**Background**

A home-appliance brand that sells online wants a window cleaning robot. Its customers live in flats with large or high panes that they cannot reach safely. The robot holds itself on upright glass by suction and wipes the pane unattended. It travels by parcel, and a unit that arrives damaged, or slides on first use, comes back.

**Goals**

- Clean 1 m² in about 5 minutes, on framed panes from 400 x 400 mm.
- Hold on dry or damp upright glass with 2,800 Pa of suction.
- If the mains fail, stay on the glass for at least 20 minutes.
- Start and stop at one button, obey an infrared remote from either side of the pane, and show its state by lights and sound.
- Let the user change the washable cloths by hand, without tools.

**Constraints**

- Volume: 50,000 a year.
- At most 330 x 165 mm on the glass, 105 mm high, and 1.2 kg without cord and rope.
- Supply: a separate adapter of 24 V and up to 3.75 A, with a round 3.5 mm cord. Steady work takes no more than 80 W.
- Safety rope: braided, 5 mm, rated 1.5 kN. Its anchor in the robot must take 650 N, the pull of a fall of one metre.
- Damp air and drips from the glass must not reach the electronics.
- It must work after a drop of 0.8 m in its carton.
- The maker is a contract manufacturer of small appliances with its own plastics, metalworking and electronics shops, and suppliers of castings, textiles, rubber, motors, springs and packaging.

The designer's answer:

## What holding on glass asks for

At the mass limit the robot weighs 1.2 x 9.81 = 11.8 N. Suction presses it on the pane, and friction carries the weight. The part that grips must hold while another part moves, so one contact may have to carry everything.

The other loads are the drag of a dry cloth, the 650 N on the rope, and the drop in the carton.

## How it walks, and where the air comes from

| Choice | Taken | Alternative | Why the alternative loses |
|---|---|---|---|
| Walking | Two round pads that take turns as pivot and wiper | Two tracks beside a cloth | In 165 mm, two 25 mm tracks leave at most 115 mm for wiping, and they must grip damp glass |
| Suction | One fan between the pads | A fan over each pad | A second impeller and motor would take the room of battery or main board |
| Disc drive | Motor lying beside the disc's shaft, with a worm | Upright motor with planetary gears | Floor at 17 mm, about 25 mm of gears and a 38 mm motor reach 80 mm, right up to the roof there, and displace battery and board |

The pads are 147.5 mm across with centres 148 mm apart, which gives 295.5 mm overall and only 0.5 mm between them.

Each pad seals on a mean diameter of about 126 mm. At 2,800 Pa that gives 2,800 x 0.0125 m² = 35 N a pad. One pad alone carries 11.8 N from a friction of 0.34.

When the body lies level, its weight also turns it about the pivot: 11.8 N x 0.074 m = 0.87 N m. If the pivot pad took this too, it would need a friction of about 0.5. Both discs are therefore reversible: the wiping disc can spin so that its reaction on the body opposes the weight.

With the body upright, the weight no longer offsets that reaction: the pivot pad must take the wiping disc's whole torque, and at equal friction this leaves nothing to carry the 11.8 N, so it slips and the robot can slide down the pane. The controller therefore lets a disc wipe only within 30° of level; beyond that both discs stand and the speaker calls. Carrying the 11.8 N takes at most 11.8 x 0.063 = 0.74 N m of the pivot pad's grip, and at 30° the weight still offsets 0.87 x cos 30° = 0.75 N m of the wiping disc's torque. At equal friction the pivot then holds from 0.37 up. With the wiper on dry glass at a friction of 0.45, the pivot must take up to 1.0 - 0.75 + 0.74 = 0.99 N m at 30°, so it needs 0.45 too, and damp glass may give less. That needs a trial, and the tilt limit or the wiping disc's torque must then be cut to suit.

A gyroscope feels turning but cannot find level, so the main board's motion sensor has an accelerometer too. The robot still gets across the pane: a pair of swings between level and 30° carries it 148 x (1 - cos 30°) = 20 mm sideways.

Five minutes a square metre means 1,000,000 / 300 / 147.5 = 23 mm/s of advance, if no swing is spent on going sideways. Crossing a pane 1 m wide takes 705 mm sideways, or 36 pairs of swings of 2 x 77.5 = 155 mm. That adds 5,580 mm to the 6,780 mm of wiping, so the pads must advance at about 12,360 / 300 = 41 mm/s. At 70 rpm the pad's rim moves at 0.54 m/s, so every spot is wiped many times.

## Turning a disc against a dry cloth

With a friction of 0.45, the wiping pad needs 35 N x 0.063 m x 0.45 = 1.0 N m. The foam seal over the disc adds about 0.05 N m.

| Axis | Needed | Available |
|---|---|---|
| Each disc | 1.05 N m | 1.4 N m at 70 rpm, 2 N m peak |
| Fan | about 13 mN m | 15 mN m at 20,000 rpm, 30 mN m peak |

The 24 V motor gives 28 mN m, and 28 x 80 x 0.63 = 1.4 N m through a greased single-start worm and an 80-tooth wheel. The motor then runs at 8,600 x (1 - 28/85) = 5,770 rpm, or 72 rpm at the disc.

At 2 N m the tooth force is 2 / 0.0323 = 62 N. A 684 ball bearing at the worm's far end takes this thrust both ways. The motor floats 0.4 mm along its axis, so it does not fight that bearing. A steel plate on its face drops into a slot of the base and takes the torque.

The 8 mm output shaft runs in two 688 bearings, with their middles 20.2 mm apart. A hexagon drives the disc, and an M3 screw only holds it on.

## Making 2,800 Pa under a low roof

The 74 mm impeller has a rim speed of π x 0.074 x 333 = 77 m/s. I expect about 2,850 Pa after losses. A steel bush seats it on the motor's shaft, and its eye dips into the duct cover with a gap of 0.4 mm.

The fan sets the height. The motor's face lies at 47 mm, its can is 38 mm long and its terminals reach 89 mm. The cover's inside is at about 90 mm, which puts the crown at 92 mm.

## Damp air, kept in one path

Air passes through the cloths, the vaned discs and one duct to the fan. A hood leads it round the fan motor to two side ports. About a third is blown over the drive motors and leaves through slots in the floor, where water also drains. None is aimed at the boards or the battery, and the boards are varnished.

## Cloths and rope

Each cloth has an elastic hem and is pulled over a ring. The ring snaps on its disc by three tongues, while six pointed lugs carry the torque. The lugs find their slots before the tongues meet the rim.

The rope is knotted round a 4 x 20 mm steel pin moulded into the base. The slot leaves 13 mm of pin in plastic, so 650 N bears on it with 650 / (13 x 4) = 12.5 MPa.

## Pieces and processes at 50,000 a year

This volume pays for moulds, so the housing is made of mouldings that draw mainly along one axis.

| Pieces | Material | Process and what it asks |
|---|---|---|
| Cover, side trims, waist inserts, button, discs | ABS | Moulded; cover wall 1.8 mm with 1° draft; cover and inserts painted |
| Base, duct cover, motor seat, exhaust hood | PC-ABS | Moulded; tougher and more heat-resistant near the motors |
| Panel lens, receiver window | PC | Moulded; pass infrared |
| Cloth rings | PP | Moulded; a blade behind each tongue gives it room to bend off the core |
| Impeller and shroud | PA6-GF30 | Moulded, welded by ultrasound, balanced on a spare rim |
| Worm wheels | Acetal | Moulded blank, teeth hobbed true to the bore |
| Worms, impeller bush | Free-cutting steel | Turned, nickel-plated |
| Output shafts | Stainless 303 | Turned, hexagon milled |
| Motor plates | Galvanised steel | Stamped |
| Gasket, disc seals, battery pad | Foam | Die-cut |
| Cloths | Microfibre | Die-cut, sewn |
| Cord sleeve | TPE | Moulded on the cord |
| Three boards | FR4 | Etched, populated, varnished |

Motors, bearings, battery, speaker, switch, lamps, motion sensor, connectors, hem elastics, rope, rope pin, clips, washers and screws are bought.

## Power, signals and leads

The fan takes 39 W, the wiping drive 28 W, the pivot's drive 11 W and the logic 1 W: 79 W. Pushing against a frame takes 90 W for a moment, all that the adapter gives, so the controller must also cap the total current; the design has no such cap yet.

Four 14500 cells hold 14.8 V x 0.75 Ah = 11.1 Wh. In a power cut both pads stand still and the fan drops to 22 W and 1,900 Pa. The pads then press with 1,900 x 0.0125 x 2 = 47.5 N together, enough from a friction of 0.25 at the mass limit.

One infrared receiver looks up through the panel lens and another down through the glass. No lead crosses a turning joint. Forks on the base and channels on the hood hold the leads, and only the two drives share a type of plug.

## Assembly and repair

Bearings, drives, shafts, duct cover, fan, hood, main board and battery go into the base from above. The cover is fitted out separately. Its folded ribbon lets it stand 90 mm off while it is plugged in. Seals, discs and pads follow from below. For repair, the user's two pads come off first and uncover the six shell screws.

## Check against the brief

| Target | Verdict |
|---|---|
| 330 x 165 x 105 mm | Met: 295.5 x 147.5 x 92 mm; 298 mm long over the rope's knot |
| 1.2 kg | To be weighed: 950 g planned; my sum of the pieces runs about 120 g higher |
| 1 m² in 5 minutes | To be tested; the limit on tilt lengthens the path from 6.8 m to about 12.4 m, which asks for 41 mm/s |
| Pane of 400 x 400 mm | Body fits; walking to be tested |
| 2,800 Pa, dry and damp | To be tested, above all at 30° of tilt with the pivot on damp glass and the wiper on dry; the calculated margin is only 50 Pa, and if it is missing the air path must lose less, as the 80 W leave no room for more speed |
| 20 minutes without mains | To be tested; about 26 minutes new, 21 with an aged pack |
| 80 W steady | To be tested; 79 W calculated, only 1 W under the limit; if it comes out higher, the wiping disc must turn slower |
| Adapter of 24 V, 3.75 A | Not shown: the calculated peak takes all of its 24 x 3.75 = 90 W |
| Cord 3.5 mm; rope 5 mm, 1.5 kN | Met: both are specified so |
| Button, remote, lights, sound | Button, lamps, speaker and both receivers provided; the remote's handset is not part of this design, and range through glass is to be tested |
| Cloth change by hand | To be tested; about 20 N a tongue |
| Rope anchor, 650 N | To be tested by pulling |
| Electronics kept dry | To be tested, also with drips on the button's gap and on the side port that faces up; neither has a seal |
| Carton drop, 0.8 m | To be tested, once the carton and its cushions are designed |
| 50,000 a year | Processes suit it |

Weak spots that stay open:

- Both pads share one duct, so a leak at one weakens the other. The leak at which the pivot slips must be found, and the controller made to stop the discs before it.
- The worm mesh binds if its centres close by 0.21 mm, and tolerances with heat can take 0.19 mm. The first mouldings must be measured, and the centres set further apart if they use that up.
- The wheel is not throated. New teeth touch almost at a point and must bed in; their wear at 2 N m is still to be measured.
- The brushed motors wear, and their life is untested; it needs an endurance run under load.
- The sleeve is moulded on the cord, and its grip there needs a pull test.

design.py (build123d, millimetres) builds the pieces and their assembly, and ends with product, the parts list, where each made piece names the folder of its shop programs. Its other words: bodies: what moves as one, the first standing still; joins: how the copies of a body hold; joints: a tree, each at 0 in the pose drawn; holds_by: the pair that keeps a setting, or hand, or load; couples: gears, screws, belts and cables; cables: drawn only; order: each copy with the way it comes from, and how far; show: about six seconds of the product at work; stands: false if it is held, hung or bolted down; mounted: what a wall, door or bench holds; in_place: wound, tied or threaded where it sits; yearly: how many are made in a year; spec: the ratings, loads, sizes and flows of such a product; drives: what moves each axis; tools: tool points with their payload. Part 1 of 3:

FILE: design.py
"""Twin-pad window cleaning robot. The pane is the floor, the panel lies toward +y and the cord leaves toward -y."""

from functools import cache
from math import acos, asin, atan2, cos, degrees, hypot, pi, radians, sin, sqrt, tan

from build123d import *


# Axes
DISC_Y = 74  # each disc from the middle
DECK_Z = 32  # height of both worms, where base and duct cover meet

# Mouldings
WALL = 1.8
INNER_WALL = 1.5
RIB = 1.2
DRAFT = 1
RIB_DRAFT = 0.6
PLAY = 0.1

# Shell
HEIGHT = 92
SHELL_R = 69
WAIST_X = 66
SEAM_Z = 26  # cover on base
BASE_Z = 15.5
FLOOR_Z = BASE_Z + WALL
BASE_EDGE_R, BASE_COVE = 4, 1.3  # outside and inside
LIP_H = 2.5
EDGE_R = 1.2
DOME_R = 300  # the crown is part of a sphere
DOME_Z = HEIGHT - DOME_R
STEP = 7  # crown over the shoulders
CROWN_X = 52.4  # upper edge of the step, in the middle
STRIP_W = 4  # the step's slope, seen from above
STEP_TILT = 26.5  # of the plane in which each edge of the crown lies
FLANK_AXIS = (-35, 68)  # each shoulder falls to the waist along a cone about this line
FLANK_R, FLANK_Z, FLANK_ANGLE = 99.4, 78, 27.5
TRIM_T = 1.2
TRIM_BED = TRIM_T + PLAY
TRIM_LOW_Z, TRIM_END = 50, (69, 69)  # the trim's lower edge: an arc to this y and z
TAB_Y, TAB_L, TAB_H = (78, 112), 6, 3.5

# Exhaust ports in the waist
PORT_W = 52
PORT_Z = (62, 78)
PORT_R = (10, 2.5)  # lower and upper corners
PORT_BACK_X = 49.5
PORT_WALL, PORT_FLANGE, PORT_PROUD = 1.3, 1.4, 0.2
PORT_SEAT = WALL + TRIM_BED - 0.1  # depth of the insert's flange under the trim's face
LOUVRE_W, LOUVRE_H, LOUVRE_PITCH, LOUVRES = 2.8, 10, 4.4, 9

# Panel, button and lamps
LENS_REAR, LENS_CORNER, LENS_APEX = (19.5, 41), (29.5, 88.3), 97
LENS_T, LENS_GAP, LENS_BEVEL = 1.5, 0.2, 0.7
LENS_BED = LENS_T + PLAY
PANEL_WINDOW = (26, 22, 79.5)  # width, length and y of the opening under the lens
BUTTON_Y, BUTTON_D, BUTTON_PROUD, BUTTON_WALL = 53, 14.6, 0.2, 1.3
BUTTON_STOP_Z, BUTTON_FLANGE_D, BUTTON_KEY, BUTTON_STROKE, BUTTON_PLAY, BUTTON_LEG_GAP = 81, 17.6, 1.6, 0.25, 0.3, 0.9
LAMP_Y, LAMP_PITCH, LAMP_D = 86.3, 9.5, 2

# Dimpled patches and sound holes
PATCH_TIP, PATCH_APEX, PATCH_END, PATCH_CORNER_R = (33, 93), 103, (15.8, 124.5), 4
PATCH_DEPTH, PATCH_BEVEL = 0.9, 50
DIMPLE_D, DIMPLE_DEPTH, DIMPLE_PITCH, DIMPLE_ROW, DIMPLE_Y = 2.3, 0.45, 5, 2.4, 121.2
DIMPLE_COUNTS = (5, 6, 7, 8, 9, 8, 9, 10)  # in each row; a last row has two in each tip
SOUND_D, SOUND_Y = 2.3, DIMPLE_Y - 4 * DIMPLE_ROW

# Rear notch, cord and rope
NOTCH_W, NOTCH_Y, NOTCH_EDGE_R = 14.5, -130, 1
CORD_D, CORD_Z = 3.5, 36
SLEEVE_NECK, SLEEVE_NECK_L, SLEEVE_Y = 5.6, 3.6, -129.4
SLEEVE_D = 7.4
SLEEVE_FLANGE, SLEEVE_FLANGE_T = 12, 3  # square, in a pocket of the base
ROPE_D, ROPE_SLOT, KNOT_D, KNOT_Y = 5, 7, 8.6, -146.3
PIN_D, PIN_L, PIN_Y, PIN_Z, CHEEK, ANCHOR_RIB_X = 4, 20, -137.2, 22, 3, 6.9

# Pads
PAD_D, PAD_H, CLOTH_T = 147.5, 13, 3
HEM_R, ELASTIC_D, ELASTIC_Z = 61, 2, 10.6
SOLE_R, SOLE_TOP, RING_LIP_Z = 58, 5, 8.6  # the cloth seals from this radius outward
LEDGE_R, LEDGE_T = 52.5, 1.2  # the disc's skirt stands on it
COLLAR_T, COLLAR_TOP = 1.6, 14
TONGUES, TONGUE_W, SLIT, BEAD = 3, 7, 1.2, 0.55
STUDS, STUD_R, STUD_D, STUD_H = 36, 63, 1.4, 0.8
DISC_R, DISC_TOP, DISC_OPEN = 55.8, 12, (25, 46)  # air passes between these radii
SKIRT_R, RIM_H = 55.1, 1.5  # the beads pass the skirt freely, and bend only at the rim
VANES, VANE_T, VANE_Z = 12, 1.3, 4
LUGS, LUG_W, LUG_H, LUG_TIP_Z, SLOT_FLARE = 6, 8, 2.4, 6.2, 3
HUB_D, HUB_TOP = 12.6, 16.8
SEAL_R, SEAL_T, SEAL_RIB_H = (50, 53), 4, 2  # it runs on the disc, so it is squeezed by only 0.5

# Worm drives: 80 to 1, with crossed helical teeth
MODULE, TEETH, PRESSURE_ANGLE = 0.8, 80, 20
BACKLASH, MESH_GAP = 0.12, 0.05  # off the steel thread, and on the centre distance, which can close by 0.21; seats, runout and heat take 0.19 at worst
WORM_PITCH_D = 6
HELIX = degrees(asin(MODULE / WORM_PITCH_D))  # the worm's lead angle and the wheel's helix, both right-handed
WORM_LEAD, WHEEL_PITCH_R = pi * MODULE / cos(radians(HELIX)), MODULE * TEETH / 2 / cos(radians(HELIX))
WORM_D, WORM_ROOT_D = WORM_PITCH_D + 2 * MODULE, WORM_PITCH_D - 2.5 * MODULE
DRIVE_TURN = -75  # of each drive's own frame about its disc; in it the worm lies along x, with the motor toward +x
WORM_Y = WHEEL_PITCH_R + WORM_PITCH_D / 2 + MESH_GAP
WORM_THREAD_L, WORM_NECK_L, WORM_HUB_D, WORM_HUB_END, WORM_SHOULDER_D, WORM_END = 12, 4.5, 6, 24, 5.2, -24
WORM_BORE = 2.285
WORM_BEARING, WORM_BEARING_X = (4, 9, 4, 5.6), -22  # 684: bore, outside, width, inner ring
CLIP_GROOVE_D, CLIP_GROOVE_W, CLIP_D, CLIP_T, CLIP_MOUTH = 3.2, 0.65, 7, 0.6, 2.8  # DIN 6799
WORM_ROOM_R = 5
WHEEL_FACE, WHEEL_RIM_R, WHEEL_WEB, WHEEL_HUB_D, WHEEL_HUB_Z = 7, 29.4, 2, 15, (26.5, 36.5)
WHEEL_BORE, WHEEL_RIBS, WHEEL_ROOM_R, WHEEL_ROOM_Z = 9.92, 6, 33.9, 37.3
SHAFT_BEARING = (8, 16, 5, 10.6)  # 688
JOURNAL_GRIP = 0.006  # of the output shafts in their bearings: k5
WORM_GRIP, WORM_NICKEL = 0.002, 0.003  # the worm's journal is turned under size by its plating, and is k5 once plated
LOWER_BEARING_Z, UPPER_BEARING_Z, BEARING_RELIEF_D = FLOOR_Z, 37.5, 13.6
BEARING_SEAT_D, BEARING_LAND, CRUSH_RIBS, CRUSH_D, END_FLOAT = 16.3, 1, 6, 15.9, 0.2
SHAFT_Z, SHAFT_SEAT_D, SHAFT_COLLAR_D, SHAFT_COLLAR_H = 6.3, 10, 12, 2.5
SPIGOT_D, SPIGOT_L = 5, 1.5  # passes through the hub's floor, so that the disc's screw clamps steel on steel
HEX_Z = SHAFT_Z + SPIGOT_L
HEX_AF, HEX_L, SHAFT_THREAD, SHAFT_THREAD_L, SHAFT_DRILL_L = 7, 9.2, 3, 9, 11.5
WASHER_BORE, WASHER_D, WASHER_T = 3.2, 7, 0.5  # ISO 7089 M3

# Motors: can, length, end cap, shaft, its length, boss, its height, screw spacing, thread, terminals
DRIVE_D, DRIVE_L, DRIVE_CAP, DRIVE_SHAFT, DRIVE_SHAFT_L = 27.7, 37.8, 5.5, 2.3, 12
DRIVE_BOSS, DRIVE_BOSS_H, DRIVE_SCREWS, DRIVE_THREAD = 10, 2, 16, 2.5
FLUX_RING_D, FLUX_RING_SPAN = 28.9, (7, 27)  # from the motor's face
FAN_D, FAN_L, FAN_CAP, FAN_SHAFT, FAN_SHAFT_L = 35.8, 38, 6, 3.175, 13
FAN_BOSS, FAN_BOSS_H, FAN_SCREWS, FAN_THREAD = 13, 2.5, 25, 3
DRIVE_TAB, FAN_TAB, REAR_BOSS_H = 5, 4, 2.5
TERMINAL_AT = 0.33  # share of the can's diameter from the axis
DRIVE_X, DRIVE_FLOAT = 27, 0.4  # the motor's face; only the worm's bearing locates it along its axis
WORM_BORE_L = WORM_HUB_END - DRIVE_X + DRIVE_SHAFT_L  # the shaft is pressed down to the bore's floor
CRADLE_R, CRADLE_END = DRIVE_D / 2 + 0.05, 33
SADDLE_X, GUARD_X, GUARD_GAP = 30.5, 57, 0.3  # the saddle carries the can; the guard only catches it in a knock
FLOOR_VENT_X, FLOOR_VENT_W, FLOOR_VENT_L = (49, 53, 61, 65, 69), 2.4, 18
PLATE_W, PLATE_L, PLATE_T, PLATE_R = 18, 24, 1.5, 3

# Duct and its cover
DUCT_W, DUCT_L, DUCT_R = 48, 70, 12
GASKET_W, GASKET_T, GASKET_GROOVE, GASKET_GAP = 4, 3, 0.5, 2
GASKET_OUT = 1  # its middle lies on the duct's wall
DECK_W, DECK_L, DECK_R = 88, 226, 30
DECK_TOP = DECK_Z + WALL
DECK_WING = [(-26.5, 20), (-26.5, 50.5), (17, 50.5), (25, 58), (CRADLE_END + 1, 58), (CRADLE_END + 1, 20)]  # this and the next two in the drive's frame
DECK_SCREWS = [(-19, 46.5), (29.5, 54), (0, -40.4), (-39, -10.5)]
DOWEL_AT, DOWEL_D = (3, 46), 3
BARB_AT, BARB_D, BARB_H, BARB_BORE = (-46.5, 66), 3.2, 7, 1.2
FORKS = [(47.5, -88, 1.6), (47.5, -58, 1.6), (-47.5, 32, 2.4)]  # x, y and the slot that holds the leads
FORK_Z, FORK_DEPTH = 36, 5.5

# Fan
IMPELLER_D, BLADES, BLADE_T, BLADE_SWEEP, BLADE_Z = 74, 7, 1.2, 60, (36, 41)
IMPELLER_T, IMPELLER_HUB_D, EYE_D, EYE_GAP = 1.2, 10, 22, 0.4
BALANCE_W, BALANCE_H = 2.5, 0.8  # a rim of stock, milled away at the heavy side
WELD_LEAD, WELD_DEPTH, WELD_SHEAR = 0.3, 0.4, 0.15  # the blades' grooves: lead-in, and a step that much narrower a side
CASING_R, SEAT_R, SEAT_Z, SEAT_FLOOR, SEAT_SKIRT, BARREL_H, WEBS, WEB_H = 39, 40.6, 44, 3, 1.4, 10, 8, 5
FAN_Z, FAN_SCREW_SINK = SEAT_Z + SEAT_FLOOR, 1.2  # the motor's face
BUSH_D, BUSH_BORE, BUSH_GROOVE_D, BUSH_GROOVE_W, BUSH_Z = 6, 3.16, 5.4, 1.5, FAN_Z - FAN_SHAFT_L
BUSH_L = BLADE_Z[1] + IMPELLER_T + BALANCE_H - BUSH_Z
EAR_R, EAR_D, EAR_ANGLES = 45.5, 7.4, (60, 120, 240, 300)
HOOD_Z = SEAT_Z + WALL
HOOD_H, HOOD_EDGE_R, HOOD_WALL, TRUNK_W, TRUNK_TOP = 10, 3, 1.3, 45, 78
VENT_W, VENT_Z, WING_Y = 39, (65, 76), 10  # each vent meets the louvres of a port
SPOUT_X, SPOUT_Y = (45, 66), (8, 46)  # over each drive motor, in the drive's frame
CHANNEL_AT, CHANNEL_W, CHANNEL_L, CHANNEL_H = (54.2, 26.5), 6.6, 5, 3.4  # holds the leads on each spout, under the port

# Thread-forming screws: diameter, pilot, clearance, boss
SCREW, PILOT, CLEAR, BOSS_D = 2.9, 2.3, 3.2, 5.8
SMALL_SCREW, SMALL_PILOT, SMALL_CLEAR, SMALL_BOSS_D = 2.2, 1.75, 2.4, 4.6
WELL_D = 6.4
SHELL_SCREWS = [(52.4, 104.3, 42), (-52.4, 104.3, 42), (-57.5, 45, 56)]  # x, y, and z where cover meets base

# Boards, battery and sounder
BOARD_T = 1.6
MAIN_Y, MAIN_Z, MAIN_W, MAIN_ENDS, MAIN_CUT = 91, 48, 88, (49, 126), 9
MAIN_DECK_POST, MAIN_BASE_POST = (36, 76), (30, 114.5)
MAIN_TOP = MAIN_Z + BOARD_T
PANEL_Y, PANEL_Z, PANEL_W, PANEL_L = 68, 67.4, (36, 47), 47
PANEL_TOP = PANEL_Z + BOARD_T
PANEL_POSTS = [(14, 49), (-14, 49), (18.5, 80), (-18.5, 80)]
PANEL_WIRES_Y, SPEAKER_WIRES_AT, WIRE_PITCH, WIRE_HOLE = 63, (18.5, 88.5), 2.5, 1
RECEIVER_AT, RECEIVER_Z, RECEIVER_W, RECEIVER_L, RECEIVER_POST = (-57.5, 14), 24.5, 10, 36, 14.5
RECEIVER_WIRES = 7.5  # from the board's middle
WINDOW_D, WINDOW_FLANGE_D, WINDOW_T = 7, 10, 1.4
CELL_D, PACK_W, PACK_L, PACK_Y, PACK_Z = 15, 58, 53, -77.5, 48.3
PAD_W, PAD_L, FOAM_T, FOAM_SQUEEZED, PRESS_RIB_X = 40, 34, 5, 3.4, 13
PACK_STOP_L = (4.5, 7.5)  # gussets behind and ahead of the pack
SPEAKER_D, SPEAKER_H, SPEAKER_RIM, SPEAKER_Z = 20, 4, 1.6, 62
SWITCH_W, SWITCH_H, SWITCH_BODY_H, PLUNGER_D = 6, 5, 3.5, 3.5
LAMP_H, LAMP_BODY_D, LAMP_BODY_H, LEAD_PITCH = 10, 3.8, 6, 2.54

# Plug families: pitch, pin, hole, housing past the end pins, depth, height, plug's top
JST = {"XH": (2.5, 0.64, 1.0, 2.45, 5.75, 7, 9.8), "VH": (3.96, 1.14, 1.7, 1.95, 8.5, 9.4, 14)}
# Sockets of the main board: family, pins, middle of the row of pins. Only the two drives share a plug, and neither lead reaches the other's socket
SOCKETS = {
    "supply": ("VH", 2, (38, 88)),
    "fan": ("VH", 3, (29, 55)),
    "battery": ("VH", 4, (-32, 55)),
    "front drive": ("XH", 2, (38.5, 66.5)),
    "rear drive": ("XH", 2, (-38.5, 66.5)),
    "receiver": ("XH", 3, (-26, 66.5)),
    "panel": ("XH", 9, (2.5, 96)),
}
PRESSURE_AT, PRESSURE_H = (-33, 88), 9.5
MOTION_AT, MOTION_SIZE = (0, 78), (2.5, 3, 0.83)

LOW = (Align.CENTER, Align.CENTER, Align.MIN)
HIGH = (Align.CENTER, Align.CENTER, Align.MAX)
HALF_TURNS = (Rot(0, 0, 0), Rot(0, 0, 180))
AT_GEARS = [turn * Location((0, DISC_Y, 0), DRIVE_TURN) for turn in HALF_TURNS]
FLIP = Rot(180, 0, 0)
OVER = 120  # above everything


# ---------------------------------------------------------------- shapes that several pieces share


def lean(height, angle=DRAFT):
    return abs(height) * tan(radians(angle))


def polar(radius, angle):
    return radius * cos(radians(angle)), radius * sin(radians(angle))


def both_ends(points):
    """The points of the front half, and the same half a turn round."""
    return [*points, *((-x, -y, *rest) for x, y, *rest in points)]


def at_drives(points):
    """Points of a drive's frame, at the front drive and at the rear one."""
    return [tuple((at * Pos(x, y)).position)[:2] for at in AT_GEARS for x, y in points]


def outward(x, y):
    """The direction from a point to the nearest part of the side wall."""
    return degrees(atan2(y - max(-DISC_Y, min(DISC_Y, y)), x))


def dome_z(x, y, depth=0):
    return DOME_Z + sqrt((DOME_R - depth) ** 2 - x * x - y * y)


def drafted(sketch, wide, narrow, angle=DRAFT):
    """A prism along z that has the sketch's size at z = wide and tapers toward z = narrow."""
    face = sketch.face().moved(Pos(0, 0, wide))
    return Solid.extrude_taper(face if (narrow - wide) * face.normal_at().Z > 0 else -face, (0, 0, narrow - wide), angle)


def prism(sketch, low, high):
    return Solid.extrude(sketch.face().moved(Pos(0, 0, low)), (0, 0, high - low))


def peg(x, y, d, wide, narrow, angle=RIB_DRAFT):
    """A round boss or core of diameter d at z = narrow that thickens toward z = wide."""
    start = Plane((x, y, wide), z_dir=(0, 0, narrow - wide))
    return Solid.make_cone(d / 2 + lean(narrow - wide, angle), d / 2, abs(narrow - wide), start)


def rod(x, y, d, low, high):
    return Solid.make_cylinder(d / 2, high - low, Plane((x, y, low)))


def slab(x0, x1, y0, y1, wide, narrow, angle=RIB_DRAFT):
    """A rib or pocket that spans x0 to x1 and y0 to y1 at z = wide and tapers toward z = narrow."""
    with BuildSketch() as outline:
        with Locations(((x0 + x1) / 2, (y0 + y1) / 2)):
            Rectangle(abs(x1 - x0), abs(y1 - y0))
    return drafted(outline.sketch, wide, narrow, angle)


def pilot(x, y, d, mouth, end):
    """The drafted hole of a thread-forming screw, with its lead-in; d holds two diameters down."""
    way = 1 if end > mouth else -1
    lead_in = Solid.make_cone(d / 2 + 0.5, d / 2 - 0.1, 0.6, Plane((x, y, mouth - 0.1 * way), z_dir=(0, 0, way)))
    return peg(x, y, d - 2 * lean(abs(end - mouth) - 2 * d, RIB_DRAFT), mouth, end).fuse(lead_in)


def turned(profile):
    """The solid that a closed outline of (radius, z) sweeps about z; a third number rounds that corner."""
    with BuildPart() as solid:
        with BuildSketch(Plane.XZ) as section:
            Polygon(*(p[:2] for p in profile), align=None)
            for r, z, radius in (p for p in profile if len(p) == 3):
                fillet(section.vertices().sort_by_distance((r, z, 0))[0], radius)
        revolve(axis=Axis.Z)
    return solid.part


# ---------------------------------------------------------------- the skin


def shell_plan(inset):
    """Two round ends and a shallow waist between them."""
    waist_r = (DISC_Y**2 + WAIST_X**2 - SHELL_R**2) / (2 * (SHELL_R - WAIST_X))
    x, y = polar(SHELL_R - inset, -degrees(atan2(DISC_Y, WAIST_X + waist_r)))
    with BuildSketch() as plan:
        with BuildLine():
            for s in (1, -1):
                ThreePointArc((s * x, s * (DISC_Y + y)), (0, s * (DISC_Y + SHELL_R - inset)), (-s * x, s * (DISC_Y + y)))
                ThreePointArc((s * x, DISC_Y + y), (s * (WAIST_X - inset), 0), (s * x, -DISC_Y - y))
        make_face()
    return plan.sketch


@cache
def hull(inset, below=0):
    """All that the cover's drafted side wall encloses."""
    return drafted(shell_plan(inset - lean(below)), SEAM_Z - below, OVER)


@cache
def dome(depth):
    return Solid.make_sphere(DOME_R - depth).rotate(Axis.Y, 90).moved(Pos(0, 0, DOME_Z))


@cache
def step_cone(depth):
    """All that lies inside the right-hand step: a cone about a tilted axis through the dome's centre."""
    axis = Vector(cos(radians(STEP_TILT)), 0, -sin(radians(STEP_TILT)))
    edges = [Vector(x, 0, dome_z(x, 0, down) - DOME_Z) for x, down in ((CROWN_X, 0), (CROWN_X + STRIP_W, STEP))]
    (a0, r0), (a1, r1) = ((edge.dot(axis), edge.cross(axis).length) for edge in edges)
    slope = (r1 - r0) / (a1 - a0)
    start, end = (r0 + slope * (a - a0) - depth * hypot(1, slope) for a in (-DOME_R, 0))
    return Solid.make_cone(start, end, DOME_R, Plane(Vector(0, 0, DOME_Z) - axis * DOME_R, (0, 1, 0), axis))


@cache
def crown_core(depth):
    """All that lies between the two steps."""
    with BuildPart() as core:
        Box(SHELL_R + 10, 2 * (DISC_Y + SHELL_R) + 10, HEIGHT + 2, align=(Align.MIN, Align.CENTER, Align.MIN))
        add(step_cone(depth), mode=Mode.INTERSECT)
        mirror(about=Plane.YZ)
    return core.part


@cache
def lobes(depth):
    """All that lies inside the four flanks, along which the shoulders fall to the waist."""
    foot = FLANK_R + lean(FLANK_Z, FLANK_ANGLE) - depth / cos(radians(FLANK_ANGLE))
    with BuildPart() as pair:
        for side, mode in ((1, Mode.ADD), (-1, Mode.INTERSECT)):
            ground = Plane((side * FLANK_AXIS[0], FLANK_AXIS[1], 0), (-side, 0, 0), (0, 0, 1))
            add(Solid.make_cone(foot, foot - lean(OVER, FLANK_ANGLE), OVER, ground), mode=mode)
        with Locations((0, 10, 0)):
            Box(4 * SHELL_R, 4 * DISC_Y, 3 * OVER, align=(Align.CENTER, Align.MIN, Align.CENTER), mode=Mode.INTERSECT)
    return [pair.part.moved(turn) for turn in HALF_TURNS]


@cache
def trim_zone(grow):
    """Where the side trims wrap over the cover's wall."""
    y, z = TRIM_END
    radius = (y * y + (z - TRIM_LOW_Z) ** 2) / (2 * (z - TRIM_LOW_Z))
    return Solid.make_cylinder(radius + grow, 4 * SHELL_R, Plane((-2 * SHELL_R, 0, TRIM_LOW_Z + radius), (0, 0, 1), (1, 0, 0)))


@cache
def skin(depth, bed, edge_r=0, below=0):
    """The body above the seam, at that depth under its surface, and set back by bed where the trims lie."""
    walls = hull(depth, below)
    with BuildPart() as body:
        add(dome(depth) & crown_core(depth + bed))
        for lobe in lobes(depth + bed):
            add(dome(STEP + depth) & lobe)
        add(walls, mode=Mode.INTERSECT)
        if edge_r:
            fillet([edge for edge in body.faces().filter_by(GeomType.SPHERE).edges() if walls.shell().distance_to(edge @ 0.5) < 0.01], edge_r)
        if bed:
            add(trim_zone(depth) - hull(depth + bed), mode=Mode.SUBTRACT)
    return body.part


def lens_plan(grow=0):
    (x0, y0), (x1, y1) = LENS_REAR, LENS_CORNER
    with BuildSketch() as plan:
        with BuildLine():
            Polyline((-x1, y1), (-x0, y0), (x0, y0), (x1, y1))
            ThreePointArc((x1, y1), (0, LENS_APEX), (-x1, y1))
        make_face()
        fillet(plan.vertices(), 0.8)
        if grow:
            offset(amount=grow)
    return plan.sketch


def patch_cutter():
    """The front patch's bevelled rim, standing on the plane through its four corners."""
    tip, end, apex = (Vector(x, y, dome_z(x, y)) for x, y in (PATCH_TIP, PATCH_END, (0, PATCH_APEX)))
    seat = Plane((0, tip.Y, tip.Z + 0.3), (1, 0, 0), Vector(1, 0, 0).cross(end - tip))
    (x0, _, _), (x1, y1, _), (_, y2, rise) = map(seat.to_local_coords, (tip, end, apex))
    sag, run = y2 + lean(rise, PATCH_BEVEL), 0.35  # the sides run on past the tips by this share
    radius = (x0 * x0 + sag * sag) / (2 * sag)
    with BuildSketch() as plan:
        back = (x0 + run * (x0 - x1), -run * y1)
        Polygon((-back[0], back[1]), back, (x1, y1), (-x1, y1), align=None)
        fillet(plan.vertices().group_by(Axis.Y)[-1], PATCH_CORNER_R)
        offset(amount=lean(3, PATCH_BEVEL), kind=Kind.INTERSECTION)
    hollow = peg(0, sag - radius, 2 * (radius - lean(4, PATCH_BEVEL)), -3, 4, PATCH_BEVEL)
    return (drafted(plan.sketch, 3, -1.8, PATCH_BEVEL) - hollow).moved(seat.location)


def patch_backing():
    (x0, y0), (x1, y1) = PATCH_TIP, PATCH_END
    with BuildSketch() as plan:
        Polygon((-x0, y0), (x0, y0), (x1, y1), (-x1, y1), align=None)
    return prism(plan.sketch, SEAM_Z, OVER) - dome(WALL + PATCH_DEPTH)


def notch_plan(width, head_y):
    """A round-headed slot that is open to the rear."""
    with BuildSketch() as plan:
        with Locations((0, head_y - 20)):
            SlotOverall(40, width, rotation=90)
    return plan.sketch


def port_tunnel(grow, wide=None, narrow=None):
    """The right-hand exhaust port's outline, run along x; with wide and narrow, drafted between these x."""
    with BuildSketch() as outline:
        with Locations((0, sum(PORT_Z) / 2)):
            Rectangle(PORT_W + 2 * grow, PORT_Z[1] - PORT_Z[0] + 2 * grow)
        lower, upper = outline.vertices().group_by(Axis.Y)
        fillet(lower, PORT_R[0] + grow)
        fillet(outline.vertices().group_by(Axis.Y)[-1], PORT_R[1] + grow)
    run = drafted(outline.sketch, wide, narrow, RIB_DRAFT) if wide else prism(outline.sketch, PORT_BACK_X - 5, SHELL_R)
    return run.moved(Location(Plane.YZ))


def dimple_places():
    """The front patch's grid; five of its places are the sound holes."""
    places = [((k - (count - 1) / 2) * DIMPLE_PITCH, DIMPLE_Y - row * DIMPLE_ROW) for row, count in enumerate(DIMPLE_COUNTS) for k in range(count)]
    return places + [(k * DIMPLE_PITCH, DIMPLE_Y - len(DIMPLE_COUNTS) * DIMPLE_ROW) for k in (-5, -4, 4, 5)]


def sound_places():
    return [(x, y) for x, y in dimple_places() if hypot(x, y - SOUND_Y) < 0.8 * DIMPLE_PITCH]


def dimple(x, y):
    radius = (DIMPLE_D**2 / 4 + DIMPLE_DEPTH**2) / (2 * DIMPLE_DEPTH)
    out = Vector(x, y, dome_z(x, y, PATCH_DEPTH) - DOME_Z).normalized()
    centre = Vector(0, 0, DOME_Z) + out * (DOME_R - PATCH_DEPTH - DIMPLE_DEPTH + radius)
    return Solid.make_sphere(radius, Plane(centre, z_dir=out))


def tab_places():
    """Where the right-hand trim's tabs leave its lower edge: x, y, z and the edge's turn."""
    tilt = radians(STEP_TILT)
    x = CROWN_X + STRIP_W - TRIM_T / 2 - PLAY
    z = dome_z(x, 0, STEP) - DOME_Z
    along, out = x * cos(tilt) - z * sin(tilt), x * sin(tilt) + z * cos(tilt)
    places = []
    for y in (*TAB_Y, *(-y for y in TAB_Y)):
        rise = sqrt(out * out - y * y)
        x = along * cos(tilt) + rise * sin(tilt)
        places.append(Location((x, y, dome_z(x, y, STEP)), degrees(atan2(y * sin(tilt), rise))))
    return places


# ---------------------------------------------------------------- cover and its fittings


def cover_room():
    """The hollow of the cover, less what thickens or hangs from its roof."""
    with BuildPart() as room:
        add(skin(WALL, TRIM_BED - 0.2, below=1))
        add(prism(lens_plan(WALL), SEAM_Z, OVER) - dome(LENS_BED + INNER_WALL), mode=Mode.SUBTRACT)  # floor of the lens's recess
        add([patch_backing().moved(turn) for turn in HALF_TURNS], mode=Mode.SUBTRACT)
        top = lean(OVER - SEAM_Z + 2) + WALL
        add(drafted(notch_plan(NOTCH_W + 2 * top, NOTCH_Y + top), OVER, SEAM_Z - 2), mode=Mode.SUBTRACT)
        for x, y, z in both_ends(SHELL_SCREWS):  # bosses, each tied to the wall
            tie = slab(2, 12, -0.85, 0.85, z + 30, z + 1).moved(Location((x, y, 0), outward(x, y)))
            add([peg(x, y, BOSS_D, HEIGHT, z), tie], mode=Mode.SUBTRACT)
        add([peg(x, y, SMALL_BOSS_D, HEIGHT, PANEL_TOP) for x, y in PANEL_POSTS], mode=Mode.SUBTRACT)
        add(peg(0, BUTTON_Y, BUTTON_FLANGE_D + 0.4, HEIGHT, BUTTON_STOP_Z), mode=Mode.SUBTRACT)  # the button's guide
        add(peg(0, SOUND_Y, SPEAKER_D + 2.4, HEIGHT, SPEAKER_Z - 1.5), mode=Mode.SUBTRACT)  # the speaker's seat
        add(peg(0, SOUND_Y, SPEAKER_D - 0.8 - 2 * lean(HEIGHT - SPEAKER_Z, RIB_DRAFT), SPEAKER_Z - 1, HEIGHT) & dome(WALL + PATCH_DEPTH))
        add(rod(0, SOUND_Y, SPEAKER_D + 2 * PLAY, SPEAKER_Z - 2, SPEAKER_Z))
        for x in (PRESS_RIB_X, -PRESS_RIB_X):  # ribs that hold the battery down
            add(slab(x - 0.75, x + 0.75, PACK_Y - PAD_L / 2 + 2, PACK_Y + PAD_L / 2 - 2, HEIGHT, PACK_Z + CELL_D + FOAM_SQUEEZED), mode=Mode.SUBTRACT)
    return room.part


def lip_ring(outer, inner, low, high):
    """The step by which the cover sits on the base; it stops short of the notch."""
    with BuildPart() as ring:
        add(prism(shell_plan(outer), low, high))
        add(prism(shell_plan(inner), low, high), mode=Mode.SUBTRACT)
        with Locations((0, NOTCH_Y, low)):
            Box(NOTCH_W + 2 * WALL + 2 * outer, 40, 20, mode=Mode.SUBTRACT)
    return ring.part


def make_cover():
    with BuildPart() as cover:
        add(skin(0, TRIM_BED, EDGE_R))
        add(cover_room(), mode=Mode.SUBTRACT)
        add(lip_ring(WALL / 2, WALL + 0.5, SEAM_Z - 1, SEAM_Z + LIP_H + 0.3), mode=Mode.SUBTRACT)
        # notch for cord and rope, with a shelf that covers the rope's anchor
        top = lean(OVER - SEAM_Z - WALL)
        add(drafted(notch_plan(NOTCH_W + 2 * top, NOTCH_Y + top), OVER, SEAM_Z + WALL), mode=Mode.SUBTRACT)
        fillet([edge for edge in cover.edges(Select.NEW) if edge.bounding_box().max.Z > CORD_Z], NOTCH_EDGE_R)
        add(prism(notch_plan(ROPE_SLOT, NOTCH_Y + 0.2), SEAM_Z - 1, SEAM_Z + WALL + 0.5), mode=Mode.SUBTRACT)
        add(sleeve_gate(), mode=Mode.SUBTRACT)
        # recess of the lens, with openings for lamps, receiver and button
        add(prism(lens_plan(LENS_GAP), PANEL_Z, OVER) - dome(LENS_BED), mode=Mode.SUBTRACT)
        crown = cover.faces().filter_by(GeomType.SPHERE).sort_by(SortBy.AREA)[-1]
        chamfer(crown.inner_wires()[0].edges(), LENS_BEVEL)
        with BuildSketch(Plane.XY.offset(PANEL_TOP)):
            with Locations((0, PANEL_WINDOW[2])):
                RectangleRounded(*PANEL_WINDOW[:2], 3)
        extrude(amount=HEIGHT - PANEL_TOP, mode=Mode.SUBTRACT)
        add(peg(0, BUTTON_Y, BUTTON_D + 0.4, BUTTON_STOP_Z - 1, HEIGHT), mode=Mode.SUBTRACT)
        with Locations((0, BUTTON_Y - BUTTON_D / 2, BUTTON_STOP_Z)):
            Box(BUTTON_KEY + 0.4, 6, 4.6, mode=Mode.SUBTRACT)
        # sunk patches with their dimples
        add([(patch_cutter() - dome(PATCH_DEPTH)).moved(turn) for turn in HALF_TURNS], mode=Mode.SUBTRACT)
        add([dimple(x, y) for x, y in both_ends(dimple_places()) if (x, y) not in sound_places()], mode=Mode.SUBTRACT)
        add([rod(x, y, SOUND_D, SPEAKER_Z, HEIGHT) for x, y in sound_places()], mode=Mode.SUBTRACT)
        # exhaust ports, slots for the trims' tabs, and pilot holes
        add([port_tunnel(PLAY).moved(turn) for turn in HALF_TURNS], mode=Mode.SUBTRACT)
        add([tab_slot().moved(turn * place) for turn in HALF_TURNS for place in tab_places()], mode=Mode.SUBTRACT)
        add([pilot(x, y, PILOT, z, dome_z(x, y, STEP + WALL + 0.6)) for x, y, z in both_ends(SHELL_SCREWS)], mode=Mode.SUBTRACT)
        add([pilot(x, y, SMALL_PILOT, PANEL_TOP, dome_z(x, y, LENS_BED + INNER_WALL + 0.3)) for x, y in PANEL_POSTS], mode=Mode.SUBTRACT)
    return cover.part


def sleeve_gate():
    """The opening in the notch's wall that takes the cord sleeve's neck."""
    half = SLEEVE_NECK / 2 + lean(CORD_Z - SEAM_Z + 1, RIB_DRAFT)
    return slab(-half, half, SLEEVE_Y - 3, SLEEVE_Y + 3, SEAM_Z - 1, CORD_Z + SLEEVE_NECK / 2)


def tab_slot():
    return Solid.make_box(TRIM_T + 2 * PLAY, TAB_L + 0.4, TAB_H + 4, Plane((-TRIM_T / 2 - PLAY, -TAB_L / 2 - 0.2, -TAB_H - 1.5)))


@cache
def trim_bed():
    """What the trims lie on: the cover's set-back faces, grown by the line of adhesive."""
    with BuildPart() as bed:
        add(crown_core(TRIM_T))
        for lobe in lobes(TRIM_T):
            add(dome(STEP - PLAY / 2) & lobe)
        add(trim_zone(-PLAY) - hull(TRIM_T), mode=Mode.SUBTRACT)
    return bed.part


def make_side_trim():
    """The right-hand strip with the waist's flank; the left one is the same piece."""
    with BuildPart() as trim:
        add(skin(0, 0, EDGE_R))
        with Locations((0, 0, TRIM_LOW_Z - 5)):
            Box(2 * SHELL_R, 4 * DISC_Y, OVER, align=(Align.MIN, Align.CENTER, Align.MIN), mode=Mode.INTERSECT)
        add(trim_bed(), mode=Mode.SUBTRACT)
        add(port_tunnel(PLAY), mode=Mode.SUBTRACT)
        tabs = [Solid.make_box(TRIM_T, TAB_L, TAB_H + 2, Plane((-TRIM_T / 2, -TAB_L / 2, -TAB_H))).moved(place) for place in tab_places()]
        add([tab & step_cone(0.1) for tab in tabs])
    return trim.part


def make_waist_insert():
    """Lines the right-hand exhaust port; its flange is cemented behind the cover's wall."""
    with BuildPart() as insert:
        add(port_tunnel(0, PORT_BACK_X, SHELL_R) - step_cone(PORT_SEAT + PORT_WALL / 2))
        add(step_cone(-PORT_PROUD), mode=Mode.INTERSECT)
        add(port_tunnel(0.1, SHELL_R, PORT_BACK_X) & step_cone(PORT_SEAT + PORT_WALL / 2))
        add((port_tunnel(PORT_FLANGE) & step_cone(PORT_SEAT)) - step_cone(PORT_SEAT + PORT_WALL))
        add(port_tunnel(-PORT_WALL, SHELL_R, PORT_BACK_X + PORT_WALL), mode=Mode.SUBTRACT)
        with BuildSketch(Plane.YZ.offset(PORT_BACK_X - 1)):  # louvres
            with Locations((0, sum(PORT_Z) / 2 + 0.5)):
                with GridLocations(LOUVRE_PITCH, 0, LOUVRES, 1):
                    SlotOverall(LOUVRE_H, LOUVRE_W, rotation=90)
        extrude(amount=PORT_WALL + 1.5, mode=Mode.SUBTRACT)
    return insert.part


def make_panel_lens():
    with BuildPart() as lens:
        add(prism(lens_plan(), PANEL_Z, OVER))
        add(dome(0), mode=Mode.INTERSECT)
        add(dome(LENS_T), mode=Mode.SUBTRACT)
        with BuildSketch(Plane.XY.offset(PANEL_Z)):
            with Locations((0, BUTTON_Y)):
                Circle(BUTTON_D / 2 + 0.25)
            with Locations((0, LAMP_Y)):
                with GridLocations(LAMP_PITCH, 0, 3, 1):
                    Circle(LAMP_D / 2 + 0.15)
        extrude(amount=HEIGHT, mode=Mode.SUBTRACT)
    return lens.part


def button_face():
    return Plane((0, 0, dome_z(0, BUTTON_Y) + BUTTON_PROUD - PANEL_TOP), (1, 0, 0), (0, BUTTON_Y, dome_z(0, BUTTON_Y) - DOME_Z))


def make_button():
    """A cap that lies on the tactile switch's plunger, captive under the cover by its flange; z = 0 is the panel board's top."""
    stop, face = BUTTON_STOP_Z - BUTTON_PLAY - PANEL_TOP, button_face()
    stem = peg(0, 0, PLUNGER_D + 1.2, stop + 11, SWITCH_H)
    with BuildPart(mode=Mode.PRIVATE) as hollow:
        add(peg(0, 0, BUTTON_D - 2 * BUTTON_WALL - 0.3, stop - 2, stop + 10))
        split(bisect_by=face.offset(-BUTTON_WALL - 0.2), keep=Keep.BOTTOM)
        add(stem, mode=Mode.SUBTRACT)
    with BuildPart() as button:
        add(peg(0, 0, BUTTON_D - 0.1, stop - 1, stop + 10))
        split(bisect_by=face, keep=Keep.BOTTOM)
        fillet(button.faces().sort_by(Axis.Z)[-1].edges(), 0.5)
        add(rod(0, 0, BUTTON_FLANGE_D, stop - 1.2, stop))
        with Locations((0, -BUTTON_D / 2, stop)):
            Box(BUTTON_KEY, 2.4, 1.8, align=LOW)
        add(hollow.part, mode=Mode.SUBTRACT)
        add(stem & rod(0, 0, BUTTON_D, 0, stop))
        add(peg(0, 0, 2, SWITCH_H - 1, stop + 4.8), mode=Mode.SUBTRACT)
        for side in (1, -1):  # legs that land on the board if the cap is knocked past the switch's stroke
            add(slab(-1.6, 1.6, side * (BUTTON_D / 2 - 1), side * (BUTTON_D / 2 + 0.6), stop - 1, BUTTON_LEG_GAP))
        with BuildSketch(face):  # the power sign, sunk in the face
            Circle(4.1)
            Circle(3.2, mode=Mode.SUBTRACT)
            with Locations((0, 3)):
                Rectangle(3.4, 4, mode=Mode.SUBTRACT)
                SlotOverall(4.8, 0.9, rotation=90)
        extrude(amount=-0.3, taper=40, mode=Mode.SUBTRACT)
    return button.part


def make_cloth():
    """A microfibre disc whose hem the elastic gathers over the ring."""
    r, edge = PAD_D / 2 - PAD_H / 2, PAD_H / 2
    with BuildPart() as cloth:
        with BuildSketch(Plane.XZ):
            with BuildLine():
                for t in (0, CLOTH_T):
                    Line((0, t), (r, t))
                    ThreePointArc((r, t), (r + edge - t, edge), (r, PAD_H - t))
                Line((0, 0), (0, CLOTH_T))
                Line((r, PAD_H), (HEM_R, PAD_H))
                RadiusArc((HEM_R, PAD_H), (HEM_R + CLOTH_T, PAD_H - CLOTH_T), -CLOTH_T)
                Line((HEM_R + CLOTH_T, PAD_H - CLOTH_T), (r, PAD_H - CLOTH_T))
            make_face()
        revolve(axis=Axis.Z)
    return cloth.part


def make_hem_elastic():
    """A loop that is sewn along the hem's edge, and stretched by a quarter as it lies here."""
    with BuildPart() as elastic:
        with Locations((0, 0, ELASTIC_Z)):
            Torus(HEM_R + CLOTH_T - sqrt((CLOTH_T + ELASTIC_D / 2) ** 2 - (PAD_H - ELASTIC_Z) ** 2), ELASTIC_D / 2)
    return elastic.part




def duct_plan(grow=0):
    """The duct from the windows over both discs to the fan's eye."""
    with BuildSketch() as plan:
        RectangleRounded(DUCT_W + 2 * grow, DUCT_L + 2 * grow, DUCT_R + grow)
    return plan.sketch


def along_worm(radius, x0, x1):
    return Solid.make_cylinder(radius, x1 - x0, Plane((x0, WORM_Y, DECK_Z), (0, 0, -1), (1, 0, 0)))


def across_worm(half, x0, x1, wide, narrow):
    return slab(x0, x1, WORM_Y - half, WORM_Y + half, wide, narrow)


def bearing_trap(way):
    """The room of the worm's bearing, between two lips that take the thrust either way; it opens in a lead-in from the parting, which lies toward way."""
    _, outside, width, _ = WORM_BEARING
    x0, x1, r = WORM_BEARING_X - PLAY / 2, WORM_BEARING_X + width + PLAY / 2, outside / 2 + 0.03
    lead_in = slab(x0 - 0.4, x1 + 0.4, WORM_Y - r - 0.4, WORM_Y + r + 0.4, DECK_Z + 0.1 * way, DECK_Z - 0.9 * way, 30)
    return [along_worm(r, x0, x1), along_worm(outside / 2 - 0.7, WORM_END - 0.6, 0), lead_in]


def can_corner(grow, wide, narrow):
    """The gap in the wheel's pocket at the corner of the motor's can."""
    turn = degrees(atan2(WORM_Y - CRADLE_R, DRIVE_X - DRIVE_FLOAT))
    return slab(WHEEL_ROOM_R - 2, WHEEL_ROOM_R + 2.6 + grow, -1.7 - grow, 1.7 + grow, wide, narrow).moved(Rot(0, 0, turn))


def bearing_seat(relief, depth):
    """The room of a shaft bearing over its shoulder at z = 0: crush ribs centre the outer ring, and the land at their foot shuts out the air."""
    land, wide, hole = SHAFT_BEARING[1] / 2, BEARING_SEAT_D / 2, BEARING_RELIEF_D / 2
    with BuildPart() as seat:
        add(turned([(0, -relief), (hole, -relief), (hole, 0), (land, 0), (land, BEARING_LAND), (wide, BEARING_LAND + 0.3), (wide + 0.04, depth - 0.5), (wide + 0.5, depth), (0, depth)]))
        with PolarLocations(CRUSH_D / 2 + 0.7, CRUSH_RIBS, 15):
            add(turned([(0, 0), (0.7, 0), (0.7, 2.9), (0.3, 4.2), (0, 4.2)]), mode=Mode.SUBTRACT)
    return seat.part


def gear_case():
    """Walls of a drive, in its own frame: wheel pocket, worm trough, the slot that takes the plate's torque, and the motor's saddle."""
    face, t, side = DRIVE_X - DRIVE_FLOAT, INNER_WALL + lean(DECK_Z - FLOOR_Z, RIB_DRAFT), CRADLE_R + 0.3
    trough = WORM_BEARING_X + WORM_BEARING[2] + 1.6
    with BuildPart() as case:
        add(peg(0, 0, 2 * (WHEEL_ROOM_R + INNER_WALL) - 0.3, FLOOR_Z - 1, DECK_Z))
        add(across_worm(WORM_ROOM_R + t, WORM_END - 0.6 - t, DRIVE_X, FLOOR_Z - 1, DECK_Z))
        add(across_worm(PLATE_W / 2 + t, face - PLATE_T - t, DRIVE_X + 1, FLOOR_Z - 1, DECK_Z))
        add(across_worm(side + t, face - t, CRADLE_END, FLOOR_Z - 1, DECK_Z))
        for x, y in DECK_SCREWS:  # bosses, tied to the walls
            add(peg(x, y, BOSS_D, FLOOR_Z - 1, DECK_Z))
            add(slab(-7, 0, -0.7, 0.7, FLOOR_Z - 1, DECK_Z - 1).moved(Location((x, y, 0), 90 if y > 0 else degrees(atan2(y, x)))))
        add([peg(*DOWEL_AT, DOWEL_D + 0.8, FLOOR_Z - 1, DECK_Z), peg(*DOWEL_AT, DOWEL_D - 0.15, DECK_Z - 1, DECK_TOP)])
        add(peg(0, 0, 2 * WHEEL_ROOM_R - 0.3, DECK_Z, FLOOR_Z - 2), mode=Mode.SUBTRACT)
        add(across_worm(WORM_ROOM_R, trough, DRIVE_X + 1, DECK_Z, FLOOR_Z - 2), mode=Mode.SUBTRACT)
        add(across_worm(PLATE_W / 2 + 0.2, face - PLATE_T - 0.1, DRIVE_X + 2, DECK_Z, FLOOR_Z - 2), mode=Mode.SUBTRACT)
        add([across_worm(side, face - 0.1, CRADLE_END + 2, DECK_Z, FLOOR_Z - 2), can_corner(0, DECK_Z, FLOOR_Z - 2)], mode=Mode.SUBTRACT)
        for x, half, gap in ((SADDLE_X, side + 0.8, 0), (GUARD_X, side + 0.2, GUARD_GAP)):
            add(across_worm(half, x - 0.7, x + 0.7, FLOOR_Z - 1, DECK_Z - 5) - along_worm(CRADLE_R + gap, x - 2, x + 2))
        add(bearing_trap(1), mode=Mode.SUBTRACT)
        add(peg(0, 0, SHAFT_BEARING[1] + 2 * WALL, FLOOR_Z - 1, LOWER_BEARING_Z + SHAFT_BEARING[2]))
    return case.part


def base_wells(grow=0):
    """What is cored from the base's underside: the wells of the shell screws, and the blocks under the worms' bearings."""
    wells = [peg(x, y, WELL_D + 2 * grow, BASE_Z - 1, z - WALL + grow) for x, y, z in both_ends(SHELL_SCREWS)]
    _, outside, width, _ = WORM_BEARING
    block = slab(WORM_END - 0.6 - grow, WORM_BEARING_X + width + grow, WORM_Y - 4 - grow, WORM_Y + WORM_ROOM_R + grow, BASE_Z - 1, DECK_Z - outside / 2 - WALL + grow)
    return wells + [block.moved(at) for at in AT_GEARS]


def sleeve_pocket():
    """Three walls round the cord sleeve's square flange, which take the cord's twist and push."""
    half, front, top = SLEEVE_FLANGE / 2, SLEEVE_Y + SLEEVE_NECK_L / 2, CORD_Z + SLEEVE_FLANGE / 2
    back = front + SLEEVE_FLANGE_T
    with BuildPart() as pocket:
        add(slab(-half - WALL - 0.1, half + WALL + 0.1, front, back + WALL + 0.1, FLOOR_Z - 1, top))
        add(slab(-half - 0.12, half + 0.12, front - 2, back + 0.12, top, FLOOR_Z - 2), mode=Mode.SUBTRACT)
        add(slab(-CORD_D / 2 - 0.4, CORD_D / 2 + 0.4, front, back + 4, top, CORD_Z - CORD_D / 2 - 0.3), mode=Mode.SUBTRACT)
    return pocket.part


def fork(x, y, slot):
    """A post whose slot holds leads that run along y, one above the other."""
    post = slab(x - slot / 2 - 1.8, x + slot / 2 + 1.8, y - 0.9, y + 0.9, FLOOR_Z - 1, FORK_Z + FORK_DEPTH)
    return post - slab(x - slot / 2 - 0.06, x + slot / 2 + 0.06, y - 2, y + 2, FORK_Z + FORK_DEPTH, FORK_Z)


def rope_way():
    """The rope's slot below and above its pin; it widens both ways from there."""
    ends = (BASE_Z - 1, SEAM_Z + 0.01)
    return [drafted(notch_plan(ROPE_SLOT + 2 * lean(z - PIN_Z), NOTCH_Y + 0.1 + lean(z - PIN_Z)), z, PIN_Z) for z in ends]


def pin_room():
    return Solid.make_cylinder(PIN_D / 2, PIN_L, Plane((-PIN_L / 2, PIN_Y, PIN_Z), (0, 1, 0), (1, 0, 0)))

def make_base():
    with BuildPart() as room:
        add(drafted(shell_plan(WALL), SEAM_Z, FLOOR_Z))
        chamfer(room.faces().sort_by(Axis.Z)[0].edges(), BASE_COVE)
    with BuildPart() as base:
        add(drafted(shell_plan(0), SEAM_Z, BASE_Z))
        fillet(base.faces().sort_by(Axis.Z)[0].edges(), BASE_EDGE_R)
        add(room.part, mode=Mode.SUBTRACT)
        add(lip_ring(WALL / 2 + PLAY, WALL, SEAM_Z, SEAM_Z + LIP_H))
        # duct and gear cases
        wall_top = DECK_Z + GASKET_GROOVE - GASKET_GAP
        add(drafted(duct_plan(WALL), FLOOR_Z - 1, wall_top, RIB_DRAFT) - drafted(duct_plan(0.15), wall_top + 0.1, FLOOR_Z - 2, RIB_DRAFT))
        add([gear_case().moved(at) for at in AT_GEARS])
        # bosses, towers and posts, the tap for the pressure tube, and forks for the leads
        add([peg(x, y, BOSS_D, FLOOR_Z - 1, DECK_Z) for x, y in ear_places()])
        add([peg(*BARB_AT, BARB_D, FLOOR_Z - 1, FLOOR_Z + BARB_H, DRAFT), *(fork(*place) for place in FORKS)])
        for x, y, z in both_ends(SHELL_SCREWS):
            tie = slab(3, 12, -0.7, 0.7, FLOOR_Z - 1, SEAM_Z - 0.5).moved(Location((x, y, 0), outward(x, y)))
            add([peg(x, y, WELL_D + 3, FLOOR_Z - 1, z), tie & drafted(shell_plan(1), SEAM_Z, BASE_Z + 1.5)])
        main_posts = [(side * MAIN_BASE_POST[0], MAIN_BASE_POST[1]) for side in (1, -1)]
        add([peg(x, y, BOSS_D, FLOOR_Z - 1, MAIN_Z) for x, y in main_posts])
        add([peg(x, y, SMALL_BOSS_D, FLOOR_Z - 1, RECEIVER_Z) for x, y in receiver_posts()])
        # rope anchor: two ribbed cheeks that are moulded round the pin, and the tongue that clamps the cord sleeve
        with BuildPart():
            add(drafted(notch_plan(ROPE_SLOT + 2 * CHEEK + 0.3, NOTCH_Y + 2.3), FLOOR_Z - 1, SEAM_Z))
            add(slab(-PIN_L / 2 - 1.6, PIN_L / 2 + 1.6, PIN_Y - 8, PIN_Y + PIN_D, FLOOR_Z - 1, SEAM_Z))
            add(drafted(shell_plan(1), SEAM_Z, BASE_Z + 1.5), mode=Mode.INTERSECT)
        add([slab(side * ANCHOR_RIB_X - 0.8, side * ANCHOR_RIB_X + 0.8, PIN_Y, -DISC_Y - WHEEL_ROOM_R, FLOOR_Z - 1, SEAM_Z - 1) for side in (1, -1)])
        add(sleeve_pocket())
        add(slab(-SLEEVE_NECK / 2, SLEEVE_NECK / 2, NOTCH_Y + 0.2, NOTCH_Y + 2.2, FLOOR_Z - 1, CORD_Z - SLEEVE_NECK / 2))
        add(slab(-0.8, 0.8, NOTCH_Y + 1, -DISC_Y - WHEEL_ROOM_R - 0.5, FLOOR_Z - 1, CORD_Z - SLEEVE_FLANGE / 2))  # carries the flange, and ties the tongue to the gear case
        add([*rope_way(), pin_room()], mode=Mode.SUBTRACT)
        # over each disc: seal groove, air window and bearing seat
        for turn in HALF_TURNS:
            for r, out in ((SEAL_R[0] - PLAY, -RIB), (SEAL_R[1] + PLAY, RIB)):
                rib = turned([(r, BASE_Z + 1), (r, BASE_Z - SEAL_RIB_H), (r + out, BASE_Z - SEAL_RIB_H), (r + out * 1.1, BASE_Z + 1)])
                add(rib.moved(turn * Pos(0, DISC_Y)))
            window = prism(duct_plan(-0.6), BASE_Z - 1, FLOOR_Z + 1) & rod(0, DISC_Y, 2 * (SEAL_R[0] - WALL), 0, OVER)
            add([window.moved(turn), bearing_seat(WALL + 1, SHAFT_BEARING[2] + 0.1).moved(turn * Pos(0, DISC_Y, LOWER_BEARING_Z))], mode=Mode.SUBTRACT)
        # holes
        add(base_wells(), mode=Mode.SUBTRACT)
        add([rod(x, y, CLEAR, z - WALL - 1, z + 1) for x, y, z in both_ends(SHELL_SCREWS)], mode=Mode.SUBTRACT)
        add([pilot(x, y, PILOT, DECK_Z, FLOOR_Z) for x, y in at_drives(DECK_SCREWS) + ear_places()], mode=Mode.SUBTRACT)
        add([pilot(x, y, PILOT, MAIN_Z, MAIN_Z - 14) for x, y in main_posts], mode=Mode.SUBTRACT)
        add([pilot(x, y, SMALL_PILOT, RECEIVER_Z, FLOOR_Z) for x, y in receiver_posts()], mode=Mode.SUBTRACT)
        add([rod(*RECEIVER_AT, WINDOW_D + PLAY, BASE_Z - 1, FLOOR_Z + 1), rod(*BARB_AT, BARB_BORE, BASE_Z - 1, DECK_Z)], mode=Mode.SUBTRACT)
        with BuildSketch(Plane.XY.offset(BASE_Z - 1)):  # the motors' cooling air leaves under their cans, and water drains there
            with Locations(*(at * Pos(x, WORM_Y) for at in AT_GEARS for x in FLOOR_VENT_X)):
                SlotOverall(FLOOR_VENT_L, FLOOR_VENT_W, rotation=90)
        extrude(amount=WALL + 1.1, mode=Mode.SUBTRACT)
    return base.part


def receiver_posts():
    return [(RECEIVER_AT[0], RECEIVER_AT[1] + side * RECEIVER_POST) for side in (1, -1)]


def ear_places():
    return [polar(EAR_R, angle) for angle in EAR_ANGLES]


def drive_humps(t):
    """The duct cover's humps over both drives: their hollows with t = 0, their outsides with t = the wall."""
    low, face, tower = DECK_Z - 1, DRIVE_X - DRIVE_FLOAT, UPPER_BEARING_Z + SHAFT_BEARING[2] + END_FLOAT
    humps = [
        peg(0, 0, 2 * (WHEEL_ROOM_R + t), low, WHEEL_ROOM_Z + t, DRAFT),
        along_worm(WORM_ROOM_R + t, WORM_BEARING_X + WORM_BEARING[2] + 1.6 - t, DRIVE_X - 2),
        across_worm(PLATE_W / 2 + 0.3 + t, face - PLATE_T - 2.5 - t, DRIVE_X + 1 + t, low, DECK_Z + PLATE_L / 2 + 0.3 + t),
        along_worm(CRADLE_R + t, DRIVE_X - 6, SHELL_R) & across_worm(CRADLE_R + 5, face - 0.2 - t, CRADLE_END + 2, low, DECK_Z + CRADLE_R + 5),
        can_corner(t, low, WHEEL_ROOM_Z + t),
    ]
    if t:
        humps += [peg(0, 0, SHAFT_BEARING[1] + 2.4 * t, low, tower + 0.7 + t, DRAFT), along_worm(WORM_ROOM_R + t, WORM_END - 0.6 - t, 0)]
    else:
        humps += [bearing_seat(0.7, tower - WHEEL_ROOM_Z + 0.1).moved(Pos(0, 0, tower) * FLIP), *bearing_trap(-1)]
    return [[hump.moved(at) for at in AT_GEARS] for hump in humps]


def battery_cradle():
    """A grid of ribs that carries the pack; the lengthwise pair rises at both ends as gussets behind the stops, which take the pack in a fall."""
    top, y0, y1 = PACK_Z + CELL_D / 2 + 1.5, PACK_Y - PACK_L / 2, PACK_Y + PACK_L / 2
    with BuildPart() as cradle:
        for y in (PACK_Y - 18, PACK_Y + 12):
            add(slab(-PACK_W / 2 - 4, PACK_W / 2 + 4, y - 0.75, y + 0.75, DECK_TOP - 1, top))
        for x in (PRESS_RIB_X, -PRESS_RIB_X):
            add(slab(x - 0.85, x + 0.85, y0 - PACK_STOP_L[0], y1 + PACK_STOP_L[1], DECK_TOP - 1, top))
        for y in (y0 - 0.8, y1 + 0.8):
            add(slab(-PRESS_RIB_X, PRESS_RIB_X, y - 0.9, y + 0.9, DECK_TOP - 1, top))
        add(slab(-PACK_W / 2 - 0.25, PACK_W / 2 + 0.25, y0 - 0.25, y1 + 0.25, top + 1, PACK_Z), mode=Mode.SUBTRACT)
    return cradle.part


def make_duct_cover():
    """Closes duct and gear cases, and carries the impeller's casing."""
    posts = [(side * MAIN_DECK_POST[0], MAIN_DECK_POST[1]) for side in (1, -1)]
    with BuildPart() as deck:
        with BuildSketch(Plane.XY.offset(DECK_Z)):
            RectangleRounded(DECK_W, DECK_L, DECK_R)
            with Locations(*AT_GEARS):
                Polygon(*DECK_WING[::-1], align=None)
        extrude(amount=WALL)
        for pair in drive_humps(INNER_WALL):
            add(pair)
        split(bisect_by=Plane.XY.offset(DECK_Z), keep=Keep.TOP)
        bay = slab(CRADLE_END - 0.1, 80, WORM_Y - CRADLE_R - 4, 70, MAIN_Z + 1, DECK_Z - 1)  # the cans lie bare in the cooling air
        add([bay.moved(at) for at in AT_GEARS], mode=Mode.SUBTRACT)
        add(turned([(0, DECK_Z), (SEAT_R, DECK_Z), (SEAT_R - 0.12, SEAT_Z - 0.3), (SEAT_R - 0.4, SEAT_Z), (0, SEAT_Z)]))
        add(peg(0, 0, 2 * CASING_R - 0.2, SEAT_Z, DECK_TOP), mode=Mode.SUBTRACT)
        add(battery_cradle())
        add([peg(x, y, BOSS_D - 0.2, DECK_TOP - 1, SEAT_Z) for x, y in ear_places()])
        add([peg(x, y, BOSS_D, DECK_TOP - 1, MAIN_Z) for x, y in posts])
        for pair in drive_humps(0):
            add(pair, mode=Mode.SUBTRACT)
        groove = GASKET_W / 2 + PLAY
        add(prism(duct_plan(GASKET_OUT + groove), DECK_Z - 1, DECK_Z + GASKET_GROOVE) - prism(duct_plan(GASKET_OUT - groove), 0, OVER), mode=Mode.SUBTRACT)
        with BuildSketch(Plane.XY.offset(DECK_Z)):
            Circle(EYE_D / 2 + IMPELLER_T + EYE_GAP)
            with Locations(*at_drives(DECK_SCREWS)):
                Circle(CLEAR / 2)
            with Locations(*at_drives([DOWEL_AT])):
                Circle(DOWEL_D / 2)
        extrude(amount=WALL, mode=Mode.SUBTRACT)
        add([peg(x, y, CLEAR, SEAT_Z, DECK_Z) for x, y in ear_places()], mode=Mode.SUBTRACT)
        add([pilot(x, y, PILOT, MAIN_Z, WHEEL_ROOM_Z + INNER_WALL) for x, y in posts], mode=Mode.SUBTRACT)
    return deck.part


def make_duct_gasket():
    with BuildPart() as gasket:
        with BuildSketch():
            add(duct_plan(GASKET_OUT + GASKET_W / 2))
            add(duct_plan(GASKET_OUT - GASKET_W / 2), mode=Mode.SUBTRACT)
        extrude(amount=GASKET_T)
    return gasket.part


def make_receiver_window():
    with BuildPart() as window:
        add(turned([(0, -WALL), (WINDOW_D / 2, -WALL), (WINDOW_D / 2, 0), (WINDOW_FLANGE_D / 2, 0), (WINDOW_FLANGE_D / 2, WINDOW_T),
                    (WINDOW_D / 2 - WINDOW_T + 0.1, WINDOW_T), (WINDOW_D / 2 - WINDOW_T, WINDOW_T - WALL), (0, WINDOW_T - WALL)]))
    return window.part
